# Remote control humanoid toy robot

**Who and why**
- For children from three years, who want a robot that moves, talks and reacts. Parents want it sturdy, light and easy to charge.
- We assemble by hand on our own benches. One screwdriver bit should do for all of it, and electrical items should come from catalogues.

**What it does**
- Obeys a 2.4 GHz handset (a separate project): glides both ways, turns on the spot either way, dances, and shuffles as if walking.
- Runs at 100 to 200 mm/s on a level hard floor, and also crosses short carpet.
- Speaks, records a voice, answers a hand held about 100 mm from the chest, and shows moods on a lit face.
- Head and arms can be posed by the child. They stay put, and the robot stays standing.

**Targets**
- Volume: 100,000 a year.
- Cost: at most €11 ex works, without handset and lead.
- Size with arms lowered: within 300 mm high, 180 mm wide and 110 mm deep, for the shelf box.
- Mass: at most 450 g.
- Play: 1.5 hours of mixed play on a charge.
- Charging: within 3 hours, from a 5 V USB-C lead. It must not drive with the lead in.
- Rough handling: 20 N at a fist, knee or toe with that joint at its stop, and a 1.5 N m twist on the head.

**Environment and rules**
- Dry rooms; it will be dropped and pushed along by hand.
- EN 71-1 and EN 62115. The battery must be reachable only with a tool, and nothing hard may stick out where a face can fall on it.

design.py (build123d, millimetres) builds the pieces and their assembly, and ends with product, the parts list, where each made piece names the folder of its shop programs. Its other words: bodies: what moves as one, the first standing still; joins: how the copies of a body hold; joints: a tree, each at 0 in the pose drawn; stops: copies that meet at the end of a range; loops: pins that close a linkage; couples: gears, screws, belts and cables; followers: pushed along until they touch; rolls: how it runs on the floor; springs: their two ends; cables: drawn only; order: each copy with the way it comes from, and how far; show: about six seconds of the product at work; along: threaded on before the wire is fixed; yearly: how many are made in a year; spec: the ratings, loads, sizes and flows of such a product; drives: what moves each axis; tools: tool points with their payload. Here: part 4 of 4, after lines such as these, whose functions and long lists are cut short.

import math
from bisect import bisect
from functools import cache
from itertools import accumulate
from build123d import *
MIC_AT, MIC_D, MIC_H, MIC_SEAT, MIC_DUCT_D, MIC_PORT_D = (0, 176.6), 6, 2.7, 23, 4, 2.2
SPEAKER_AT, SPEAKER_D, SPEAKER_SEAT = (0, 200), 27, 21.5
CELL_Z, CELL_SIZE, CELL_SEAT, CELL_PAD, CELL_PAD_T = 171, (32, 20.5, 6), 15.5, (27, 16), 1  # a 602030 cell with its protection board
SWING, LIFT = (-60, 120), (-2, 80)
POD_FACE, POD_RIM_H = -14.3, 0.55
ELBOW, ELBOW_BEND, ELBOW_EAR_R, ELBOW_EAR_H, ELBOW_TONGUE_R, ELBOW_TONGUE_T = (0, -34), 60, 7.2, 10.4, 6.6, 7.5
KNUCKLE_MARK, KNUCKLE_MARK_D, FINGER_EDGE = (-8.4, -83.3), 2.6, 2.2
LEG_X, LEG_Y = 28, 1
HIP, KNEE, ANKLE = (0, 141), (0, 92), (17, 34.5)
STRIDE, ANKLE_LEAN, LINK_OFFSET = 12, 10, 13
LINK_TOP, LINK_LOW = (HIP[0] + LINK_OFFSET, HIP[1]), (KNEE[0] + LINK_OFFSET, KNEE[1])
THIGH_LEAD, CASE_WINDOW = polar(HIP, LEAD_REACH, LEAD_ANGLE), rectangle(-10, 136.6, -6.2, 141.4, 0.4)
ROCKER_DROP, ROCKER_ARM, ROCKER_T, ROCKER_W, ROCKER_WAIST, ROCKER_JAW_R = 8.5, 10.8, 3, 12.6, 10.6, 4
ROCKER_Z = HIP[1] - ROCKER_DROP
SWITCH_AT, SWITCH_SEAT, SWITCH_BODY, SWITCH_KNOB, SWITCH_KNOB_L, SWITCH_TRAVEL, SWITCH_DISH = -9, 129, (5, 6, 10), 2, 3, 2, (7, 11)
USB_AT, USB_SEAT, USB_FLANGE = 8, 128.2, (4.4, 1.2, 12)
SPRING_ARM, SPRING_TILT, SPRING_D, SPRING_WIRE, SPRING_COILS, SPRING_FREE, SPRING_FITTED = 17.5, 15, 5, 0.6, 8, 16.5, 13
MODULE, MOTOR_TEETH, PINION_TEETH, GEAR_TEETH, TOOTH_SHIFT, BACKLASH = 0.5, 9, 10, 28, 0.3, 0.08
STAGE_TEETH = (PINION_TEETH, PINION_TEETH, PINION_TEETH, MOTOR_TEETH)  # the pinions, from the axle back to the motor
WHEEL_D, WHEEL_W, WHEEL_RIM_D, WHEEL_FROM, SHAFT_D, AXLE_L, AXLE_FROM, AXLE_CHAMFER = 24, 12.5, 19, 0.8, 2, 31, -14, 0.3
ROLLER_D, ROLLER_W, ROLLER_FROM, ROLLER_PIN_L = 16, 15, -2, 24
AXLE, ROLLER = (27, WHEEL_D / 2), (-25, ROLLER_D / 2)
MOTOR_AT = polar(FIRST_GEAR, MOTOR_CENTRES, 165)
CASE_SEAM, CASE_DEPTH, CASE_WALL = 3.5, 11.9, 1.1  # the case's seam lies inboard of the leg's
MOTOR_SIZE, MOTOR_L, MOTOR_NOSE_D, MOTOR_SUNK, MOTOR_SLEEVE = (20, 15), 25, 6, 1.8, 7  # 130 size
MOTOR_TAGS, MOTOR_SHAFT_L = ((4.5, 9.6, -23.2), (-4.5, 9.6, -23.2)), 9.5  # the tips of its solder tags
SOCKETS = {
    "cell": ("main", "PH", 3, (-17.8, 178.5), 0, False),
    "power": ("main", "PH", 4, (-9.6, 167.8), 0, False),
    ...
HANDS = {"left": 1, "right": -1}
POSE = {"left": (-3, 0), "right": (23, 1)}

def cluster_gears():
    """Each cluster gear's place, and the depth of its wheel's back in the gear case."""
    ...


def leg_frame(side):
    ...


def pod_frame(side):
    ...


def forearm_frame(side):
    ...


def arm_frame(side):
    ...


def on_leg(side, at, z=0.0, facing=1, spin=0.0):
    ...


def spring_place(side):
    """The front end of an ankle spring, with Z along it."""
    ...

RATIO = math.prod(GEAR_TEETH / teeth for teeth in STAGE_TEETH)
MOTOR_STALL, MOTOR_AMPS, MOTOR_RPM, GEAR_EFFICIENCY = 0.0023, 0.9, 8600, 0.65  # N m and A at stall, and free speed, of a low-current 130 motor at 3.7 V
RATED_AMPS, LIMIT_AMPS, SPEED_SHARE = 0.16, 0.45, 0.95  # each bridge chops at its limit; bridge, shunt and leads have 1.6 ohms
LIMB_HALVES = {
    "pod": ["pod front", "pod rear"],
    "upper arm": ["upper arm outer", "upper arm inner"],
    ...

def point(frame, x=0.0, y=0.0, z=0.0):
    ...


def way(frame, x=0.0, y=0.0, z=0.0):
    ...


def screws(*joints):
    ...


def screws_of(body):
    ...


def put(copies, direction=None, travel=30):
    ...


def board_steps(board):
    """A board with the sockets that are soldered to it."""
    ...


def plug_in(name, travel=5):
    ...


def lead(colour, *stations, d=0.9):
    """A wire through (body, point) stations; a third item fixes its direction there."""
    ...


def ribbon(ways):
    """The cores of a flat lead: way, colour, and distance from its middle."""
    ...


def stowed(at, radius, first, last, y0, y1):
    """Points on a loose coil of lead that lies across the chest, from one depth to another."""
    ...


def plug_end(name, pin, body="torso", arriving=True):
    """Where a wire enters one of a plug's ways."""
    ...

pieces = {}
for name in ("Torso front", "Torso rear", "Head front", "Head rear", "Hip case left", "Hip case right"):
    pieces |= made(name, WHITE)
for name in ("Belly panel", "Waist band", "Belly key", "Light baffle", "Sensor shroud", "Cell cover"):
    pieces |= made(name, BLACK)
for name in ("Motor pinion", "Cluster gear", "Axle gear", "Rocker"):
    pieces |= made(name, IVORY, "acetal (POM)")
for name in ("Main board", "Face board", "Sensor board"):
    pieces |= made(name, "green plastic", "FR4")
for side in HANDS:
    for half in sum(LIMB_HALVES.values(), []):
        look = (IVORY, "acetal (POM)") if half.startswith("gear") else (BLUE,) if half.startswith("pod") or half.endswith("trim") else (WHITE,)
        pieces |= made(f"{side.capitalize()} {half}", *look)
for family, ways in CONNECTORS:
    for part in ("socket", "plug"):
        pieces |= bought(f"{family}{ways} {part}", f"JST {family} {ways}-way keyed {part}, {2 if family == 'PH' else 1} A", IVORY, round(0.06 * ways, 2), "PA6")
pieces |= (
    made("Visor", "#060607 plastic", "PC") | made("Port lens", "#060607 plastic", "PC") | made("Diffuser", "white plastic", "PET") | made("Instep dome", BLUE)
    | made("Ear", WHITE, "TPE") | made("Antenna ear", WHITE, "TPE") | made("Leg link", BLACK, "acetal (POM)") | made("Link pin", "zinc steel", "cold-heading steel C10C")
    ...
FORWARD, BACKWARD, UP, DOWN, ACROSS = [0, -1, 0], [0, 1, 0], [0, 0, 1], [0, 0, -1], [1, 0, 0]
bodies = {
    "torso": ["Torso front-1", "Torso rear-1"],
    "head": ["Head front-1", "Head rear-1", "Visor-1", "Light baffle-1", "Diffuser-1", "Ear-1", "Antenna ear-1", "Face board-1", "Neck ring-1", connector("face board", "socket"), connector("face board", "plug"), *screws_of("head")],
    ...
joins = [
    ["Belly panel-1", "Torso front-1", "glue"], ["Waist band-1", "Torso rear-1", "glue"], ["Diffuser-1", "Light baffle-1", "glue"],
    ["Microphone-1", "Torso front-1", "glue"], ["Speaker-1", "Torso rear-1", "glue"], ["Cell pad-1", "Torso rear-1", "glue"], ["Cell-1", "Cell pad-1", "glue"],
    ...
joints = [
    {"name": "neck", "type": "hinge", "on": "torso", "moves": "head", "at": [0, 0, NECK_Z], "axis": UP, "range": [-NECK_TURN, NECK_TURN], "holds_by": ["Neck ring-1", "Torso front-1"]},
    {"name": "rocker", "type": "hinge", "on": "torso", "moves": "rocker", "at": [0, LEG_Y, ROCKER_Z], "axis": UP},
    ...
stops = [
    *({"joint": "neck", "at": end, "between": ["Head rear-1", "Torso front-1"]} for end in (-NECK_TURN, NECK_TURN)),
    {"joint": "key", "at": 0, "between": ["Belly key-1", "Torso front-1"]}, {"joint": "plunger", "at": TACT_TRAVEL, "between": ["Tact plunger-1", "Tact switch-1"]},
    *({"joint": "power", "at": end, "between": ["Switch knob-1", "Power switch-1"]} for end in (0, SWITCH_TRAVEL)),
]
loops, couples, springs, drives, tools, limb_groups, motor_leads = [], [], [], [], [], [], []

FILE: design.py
for n, (side, hand) in enumerate(HANDS.items(), 1):
    half = lambda name: f"{side.capitalize()} {name}-1"
    leg, pod_at, arm, fore, (swung, lifted) = leg_frame(side), pod_frame(side), arm_frame(side), forearm_frame(side), POSE[side]
    clusters, gear_pins = ([f"{name}-{3 * (n - 1) + k}" for k in (1, 2, 3)] for name in ("Cluster gear", "Gear pin"))
    for link_name, halves in LIMB_HALVES.items():
        bodies[f"{side} {link_name}"] = [*map(half, halves), *screws_of(f"{side} {link_name}")]
    bodies[f"{side} pod"] += [f"Shoulder ring-{n}", f"Lift ring-{n}"]
    bodies[f"{side} forearm"].append(f"Elbow ring-{n}")
    bodies[f"{side} foot"] += [f"Instep dome-{n}", f"Motor-{n}", f"Motor capacitor-{n}", f"Roller pin-{n}", *gear_pins]
    bodies[f"{side} thigh"].append(f"Rocker pin-{n}")
    bodies[f"{side} shin"].append(f"Ankle spring-{n}")
    bodies |= {
        f"{side} link": [f"Leg link-{n}"], f"{side} roller": [f"Roller-{n}"], f"{side} rotor": [f"Motor shaft-{n}", f"Motor pinion-{n}"],
        f"{side} wheel": [f"Drive axle-{n}", f"Axle gear-{n}", f"Wheel-{n}", f"Tyre-{n}"], **{f"{side} gear {k}": [copy] for k, copy in enumerate(clusters, 1)},
    }
    joins += [
        [half("thigh trim"), half("thigh outer"), "glue"], [f"Motor capacitor-{n}", f"Motor-{n}", "solder"], [f"Motor pinion-{n}", f"Motor shaft-{n}", "press"],
        [f"Axle gear-{n}", f"Drive axle-{n}", "press"], [f"Wheel-{n}", f"Drive axle-{n}", "press"], [f"Tyre-{n}", f"Wheel-{n}", "press"], [f"Rocker pin-{n}", half("thigh inner"), "press"],
    ]

    def hinge(name, carrier, moves, at, axis=ACROSS, **more):
        joints.append({"name": f"{side} {name}", "type": "hinge", "on": carrier if carrier == "torso" else f"{side} {carrier}", "moves": f"{side} {moves}", "at": at, "axis": axis, **more})

    def stopped(*between):
        stops.extend({"joint": joints[-1]["name"], "at": end, "between": list(between)} for end in joints[-1]["range"])

    hinge("shoulder", "torso", "pod", point(pod_at, POD_FACE), way(pod_at, -hand), range=[end - swung for end in SWING], holds_by=[f"Shoulder ring-{n}", "Torso front-1"])
    stopped(half("pod front"), "Torso rear-1")
    hinge("lift", "pod", "upper arm", point(pod_at), way(pod_at, z=1), range=[end - lifted for end in LIFT], holds_by=[f"Lift ring-{n}", half("upper arm outer")])
    stops += [{"joint": f"{side} lift", "at": end - lifted, "between": [half(name), half("pod front")]} for end, name in zip(LIFT, ("upper arm inner", "upper arm outer"))]
    hinge("elbow", "upper arm", "forearm", point(fore, *ELBOW), way(fore, -hand), range=[0, ELBOW_BEND], holds_by=[f"Elbow ring-{n}", half("upper arm inner")])
    stopped(half("elbow outer"), half("upper arm outer"))
    hinge("hip", "torso", "thigh", point(leg, *HIP), range=[-STRIDE, STRIDE], holds_by="load")
    stopped(f"Rocker pin-{n}", f"Hip case {side}-1")
    hinge("knee", "thigh", "shin", point(leg, *KNEE), range=[-STRIDE, STRIDE])
    hinge("link", "torso", "link", point(leg, *LINK_TOP))
    hinge("ankle", "shin", "foot", point(leg, *ANKLE), range=[-ANKLE_LEAN, ANKLE_LEAN], lifted=True)
    stopped(half("foot outer"), half("shin outer"))
    springs.append({"copy": f"Ankle spring-{n}", "from": [f"{side} shin", point(spring_place(side))], "to": [f"{side} foot", point(spring_place(side), z=SPRING_FITTED)], "window": True})
    hinge("wheel", "foot", "wheel", point(on_leg(side, AXLE, WHEEL_FROM + WHEEL_W / 2)))
    hinge("roller", "foot", "roller", point(on_leg(side, ROLLER, ROLLER_FROM + ROLLER_W / 2)))
    hinge("rotor", "foot", "rotor", point(on_leg(side, MOTOR_AT, -CASE_SEAM)))
    for k, (at, back) in enumerate(cluster_gears(), 1):
        hinge(f"gear {k}", "foot", f"gear {k}", point(on_leg(side, at, -CASE_SEAM - back)))
    train = [("wheel", f"Axle gear-{n}"), *((f"gear {k}", clusters[k - 1]) for k in (3, 2, 1)), ("rotor", f"Motor pinion-{n}")]
    couples += [{"follows": f"{side} {fast}", "drive": f"{side} {slow}", "ratio": -GEAR_TEETH / teeth, "between": [pinion_copy, wheel_copy]} for (slow, wheel_copy), (fast, pinion_copy), teeth in zip(train, train[1:], STAGE_TEETH)]
    loops += [
        {"between": [f"{side} link", f"{side} shin"], "at": point(leg, *LINK_LOW), "axis": ACROSS},
        # The thigh's pin slides both lengthwise and upward between the rocker's jaws
        {"between": [f"{side} thigh", "rocker"], "type": "slot", "at": [hand * ROCKER_ARM, LEG_Y, ROCKER_Z], "axis": UP, "along": [round(value, 4) for value in Vector(hand * ROCKER_DROP, 0, ROCKER_ARM).normalized()]},
    ]
    per_amp = MOTOR_STALL / MOTOR_AMPS * RATIO * GEAR_EFFICIENCY
    drives.append({"joint": f"{side} wheel", "by": [f"Motor-{n}", f"Motor shaft-{n}"], "rated": round(per_amp * RATED_AMPS, 3), "peak": round(per_amp * LIMIT_AMPS, 3), "speed": round(MOTOR_RPM * SPEED_SHARE / RATIO * 6)})
    tools.append({"on": half("forearm front"), "at": point(fore, *KNUCKLE_MARK), "payload_kg": 0})

    out, inward, arm_out, arm_in, front, back = [hand, 0, 0], [-hand, 0, 0], way(fore, 1), way(fore, -1), way(fore, z=hand), way(fore, z=-hand)
    limb_groups += [
        {"group": f"{side} motor", "steps": [put([f"Motor-{n}", f"Motor shaft-{n}"]), put(f"Motor pinion-{n}", inward, 10), put(f"Motor capacitor-{n}", UP, 10)]},
        # Gear and wheel are pressed on with the axle's end on an anvil, and the gear lid between them. The tyre follows the lid's screws, one of which it covers
        {"group": f"{side} axle", "steps": [put(f"Drive axle-{n}"), put(f"Axle gear-{n}", inward, 15), put(half("gear lid"), out), put(f"Wheel-{n}", out)]},
        {"group": f"{side} thigh half", "steps": [put(half("thigh inner")), put(f"Rocker pin-{n}", inward, 20)]},
        # The leg is built on its inner halves. The motor comes with its lead and plug, which are laid in before the outer halves go on
        {"group": f"{side} leg", "steps": [
            put(half("foot inner")), put(half("gear case"), out), put(gear_pins, out), *(put(copy, out) for copy in clusters),
            put(half("shin inner"), out, 40), put(f"@{side} axle", out), put(screws(f"{side} gear case"), out), put(f"Tyre-{n}", out), put(f"Ankle spring-{n}", out),
            put(f"@{side} thigh half", out, 40), put(f"Leg link-{n}", out),
            put(f"@{side} motor", out), put(f"Roller pin-{n}", out), put(f"Roller-{n}", out), put(f"Instep dome-{n}", out),
            put(half("thigh outer"), out), put(screws(f"{side} thigh"), out), put(half("shin outer"), out, 40), put(screws(f"{side} shin"), inward), put(half("foot outer"), out, 40), put(screws(f"{side} foot"), inward),
        ]},
        {"group": f"{side} arm", "steps": [
            put(half("upper arm outer")), put(half("upper arm inner"), arm_in), put(screws(f"{side} upper arm"), arm_in),
            put(half("elbow outer"), arm_out), put(f"Elbow ring-{n}", arm_in), put(half("elbow inner"), arm_in), put(screws(f"{side} elbow"), arm_in),
            put(half("forearm front"), front), put(half("forearm rear"), back), put(screws(f"{side} forearm"), back),
            put(half("pod front"), front), put(f"Lift ring-{n}", back), put(half("pod rear"), back), put(screws(f"{side} pod"), back), {"put": [f"Shoulder ring-{n}"], "in_place": "opened"},
        ]},
    ]
    for pin, (colour, tag) in enumerate(zip(("red", "black"), MOTOR_TAGS), 1):
        apart = 0.5 * math.copysign(1, tag[0])
        at = lambda body, x, y, z: (f"{side} {body}" if body != "torso" else body, point(leg, x + apart, y, hand * z))
        motor_leads.append(lead(
            colour, (f"{side} foot", point(leg, MOTOR_AT[0] + tag[0], MOTOR_AT[1] + tag[1], -hand * (tag[2] + CASE_SEAM + MOTOR_SUNK)), [-hand * 0.8, 0, 0.6]),
            at("foot", -1, 26.2, 10), at("foot", 0.5, 28.5, 3), at("shin", 2, 37, 1.5), at("shin", 1.2, 47, 1.5), at("shin", 0, 57, 1), at("shin", 4, 68, 0), at("shin", -1.5, 79, 0), at("thigh", -2.8, 85, 0), at("thigh", -4.8, 92, 0), at("thigh", -5, 104, 0),
            at("thigh", -7, 122, 0), at("thigh", -5.4, 132, 0), at("thigh", -6.6, 137, -2.5), at("thigh", THIGH_LEAD[0] - apart, THIGH_LEAD[1] + apart, -7.5), at("torso", THIGH_LEAD[0] - 0.6 - apart, THIGH_LEAD[1] + apart, -13),
            at("torso", -10, 144, -17.3), at("torso", -9.6, 151, -17.3), at("torso", -3, 155, -17.3), at("torso", 2, SOCKETS[f"{side} motor"][3][1] - 2, -17), plug_end(f"{side} motor", pin),
        ))

order = [
    *limb_groups,
    {"group": "face board", "steps": [*board_steps("face"), plug_in("face board")]},
    {"group": "sensor board", "steps": [*board_steps("sensor"), plug_in("sensor board")]},
    {"group": "main board", "steps": [*board_steps("main"), put(["Tact switch-1", "Tact plunger-1"], FORWARD, 10)]},
    {"group": "baffle", "steps": [put("Light baffle-1"), put("Diffuser-1", FORWARD, 10)]},
    {"group": "head", "steps": [
        put("Head front-1"), put("Visor-1", BACKWARD), put("@baffle", BACKWARD), put("@face board", BACKWARD), put(screws("face board"), BACKWARD),
        put(["Ear-1", "Antenna ear-1"], BACKWARD), put("Head rear-1", BACKWARD, 40), put(screws("head"), BACKWARD), {"put": ["Neck ring-1"], "in_place": "opened"},
    ]},
    {"group": "legs", "steps": [
        put("Hip case left-1"), put("Rocker-1", [-1, 0, 0]), put(["Power switch-1", "Switch knob-1"], [-1, 0, 0]), put("Charge socket-1", [-1, 0, 0]), put("Hip case right-1", [-1, 0, 0]), put(screws("hip case"), [-1, 0, 0]), put("Link pin-1", ACROSS, 60),
        *(step for n, (side, hand) in enumerate(HANDS.items(), 1) for step in (put(f"@{side} leg", [hand, 0, 0]), put(f"Hip screw-{n}", [hand, 0, 0]), put(f"{side.capitalize()} thigh trim-1", [hand, 0, 0], 10))),
    ]},
    {"group": "back", "steps": [put("Torso rear-1"), put("Waist band-1", BACKWARD), put("Speaker-1", FORWARD), put("Cell pad-1", FORWARD), put("Cell-1", FORWARD), put("Cell cover-1", FORWARD), put(screws("cell cover"), FORWARD)]},
    put("Torso front-1"), put("Belly panel-1", FORWARD), put("Belly key-1", BACKWARD), put("Microphone-1", BACKWARD), put([f"Port lens-{k}" for k in (1, 2, 3)], BACKWARD, 35),
    put("Sensor shroud-1", BACKWARD, 35), put("@sensor board", BACKWARD), put(screws("sensor board"), BACKWARD), put("@main board", BACKWARD), put(screws("main board"), BACKWARD),
    put("@head", BACKWARD, 60), put("@left arm", BACKWARD, 40), put("@right arm", BACKWARD, 40), put("@legs", BACKWARD, 60),
    *(plug_in(name, 10) for name, spec in reversed(SOCKETS.items()) if spec[0] == "main"),
    put("@back", BACKWARD, 50), put(screws("torso"), BACKWARD, 40),
]

# Rails: VBAT, the cell, 3.7 V, 2 A peak; VSW, the same behind the power switch, held under 5.1 V by a zener, for the motor bridges and the amplifier;
#        +3V3 from a 250 mA regulator, for controller, sound memory, 2.4 GHz receiver and microphone; VBUS, 5 V, 160 mA, into the charger; VFACE, from VSW or VBUS, for the LEDs.
# Left and right motor: the two bridges of a DRV8847 (1 A each), which their shunts limit to 0.45 A and whose fault output the controller reads; a pair of wires down each leg.
# Speaker: PAM8302A amplifier. Microphone: one transistor stage and an analogue input. Belly key: a controller input, on the main board.
# Face: five controller outputs and VFACE, six wires through the neck. Gesture ports: two emitter outputs and one analogue input, four wires.
# Charger: a BQ21040 with a timer; the cell's third wire brings it the thermistor. With the charging lead in, a transistor holds bridges and amplifier asleep, and the smile glows until the cell is full.
# The power switch cuts everything but the charger. Stopping on a lost radio signal or a low cell is left to the controller's program.
# The leads of cell and speaker are some 100 long, so that they are plugged in with the back lying beside the front; each is then stowed as a loop in the chest.
# A dab of hot glue relieves each wire at its solder tag and is not drawn
switch_y, usb_y = LEG_Y + SWITCH_AT, LEG_Y + USB_AT
in_torso = lambda *points: [("torso", at) for at in points]
cables = [
    *motor_leads,
    *(lead(colour, ("torso", [12.5 + side, 11.5, CELL_Z + CELL_SIZE[1] / 2], UP), *in_torso([13.5 + side, 13.5, 188], *stowed((11.5, 199), 6.5 + side, -30, 555, 14.5, 8), [11 - side, 5, 187], [16.5 - side, 3, 181]), plug_end("cell", pin), d=1.1) for pin, colour, side in ((1, "red", 1.2), (2, "black", 0), (3, "white", -1.2))),
    *(lead(colour, ("torso", [x, switch_y, SWITCH_SEAT + SWITCH_BODY[1] + 2], UP), *in_torso([x + 2, -8.3, 143], [x / 2 + 7.8, -8.8, 150], [x / 2 + 7.8, -3, 154.5], [x + 7, 3.5, 160], [x + 7, 4.5, 165]), plug_end("power", pin), d=1.1) for pin, colour, x in ((1, "red", 2.5), (2, "orange", 0))),
    *(lead(colour, ("torso", [x, usb_y, USB_SEAT + 4.9], UP), *in_torso([x + 2, 8.5, 141], [x + 5.5, 7, 149], [x + 5.5, 5, 158], [x + 6, 4, 165]), plug_end("power", pin)) for pin, colour, x in ((3, "yellow", 1.5), (4, "black", -0.5))),
    *(lead("white", ("torso", [x, SPEAKER_SEAT - 3.7, SPEAKER_AT[1] - 9.5], FORWARD), *in_torso([x / 2 - 4, 14.5, 190 + x / 5], *stowed((-11.5, 197), 6.5 - x / 5, -90, -810, 14, 7), [-17 + x / 4, 3.5, 189.5]), plug_end("speaker", pin)) for pin, x in ((1, 2.5), (2, -2.5))),
    *(lead(colour, ("torso", [x, MIC_H - MIC_SEAT, MIC_AT[1]], BACKWARD), *in_torso([x - 7, -15, 182], [x - 17, -14, 197], [x - 19, -10, 205], [x - 19, -1, 204]), plug_end("microphone", pin), d=0.8) for pin, colour, x in ((1, "red", 0.8), (2, "black", -0.8))),
    *(lead(colour, plug_end("sensor board", pin, arriving=False), *in_torso([3 + side, -5.5 + side, 206], [side - 4, 1 + side, 205.5], [1.3 * side - 8.5, 2.5, 200.5]), plug_end("sensors", pin), d=0.8) for pin, colour, side in ribbon(4)),
    *(lead(colour, plug_end("face board", pin, "head", False), ("head", [side, 3, 252]), ("head", [side, 4, 238]), ("head", [side, 0, 226], DOWN), ("torso", [side, 0, 217], DOWN), *in_torso([side + 2, 5.5, 209], [side + 2.5, 5, 201.5]), plug_end("face", pin), d=0.8) for pin, colour, side in ribbon(6)),
]

# A child forces a limb against its stop with 20 N, or twists the head with 1.5 N m. The right limbs are mirror images of the left.
hand_loads = [{"joint": "neck", "newton_metres": 1.5}, *({"joint": f"left {name}", "newtons": 20} for name in ("shoulder", "lift", "elbow", "hip", "ankle"))]

product = {
    "name": "Remote-controlled humanoid toy robot",
    "yearly": 100000,
    "pieces": pieces,
    "bodies": bodies,
    "joins": joins,
    "joints": joints,
    "stops": stops,
    "followers": [{"joint": "plunger", "between": ["Tact plunger-1", "Belly key-1"], "toward": -1}],
    "loops": loops,
    "couples": couples,
    "springs": springs,
    "drives": drives,
    "tools": tools,
    "rolls": {"along": FORWARD, "wheels": [[f"{side} {name}", f"{copy}-{n}"] for n, side in enumerate(HANDS, 1) for name, copy in (("wheel", "Tyre"), ("roller", "Roller"))]},
    "cables": cables,
    "order": order,
    "show": [
        {"light": True, "seconds": 0.4},
        {"move": {"roll": 25, "left hip": -STRIDE, "left shoulder": -25, "right shoulder": 30, "left elbow": 15, "right elbow": 45}, "seconds": 0.8},
        {"move": {"roll": 60, "left hip": STRIDE, "left shoulder": 40, "right shoulder": -35, "left elbow": 45, "right elbow": 15}, "seconds": 1},
        {"move": {"roll": 95, "left hip": -STRIDE, "left shoulder": -25, "right shoulder": 30, "left elbow": 15, "right elbow": 45}, "seconds": 1},
        {"move": {"roll": 170, "left hip": 0, "neck": 28, "left shoulder": 0, "left lift": 70, "left elbow": 55, "right shoulder": 75, "right elbow": 30}, "seconds": 1.2},
        {"move": {"neck": -28, "left shoulder": 95, "left lift": 0, "left elbow": 30, "right shoulder": 0, "right lift": 70, "right elbow": 55}, "seconds": 1.1},
        {"move": {"roll": 100, "neck": 0, "left shoulder": 0, "right lift": 0, "left elbow": 0, "right elbow": 0}, "seconds": 1},
    ],
    "spec": {"grams": 370, "size": [153, 90, 275], "volts": 3.7, "watts": 0.74, "run_hours": 1.5, "loads": hand_loads},
}
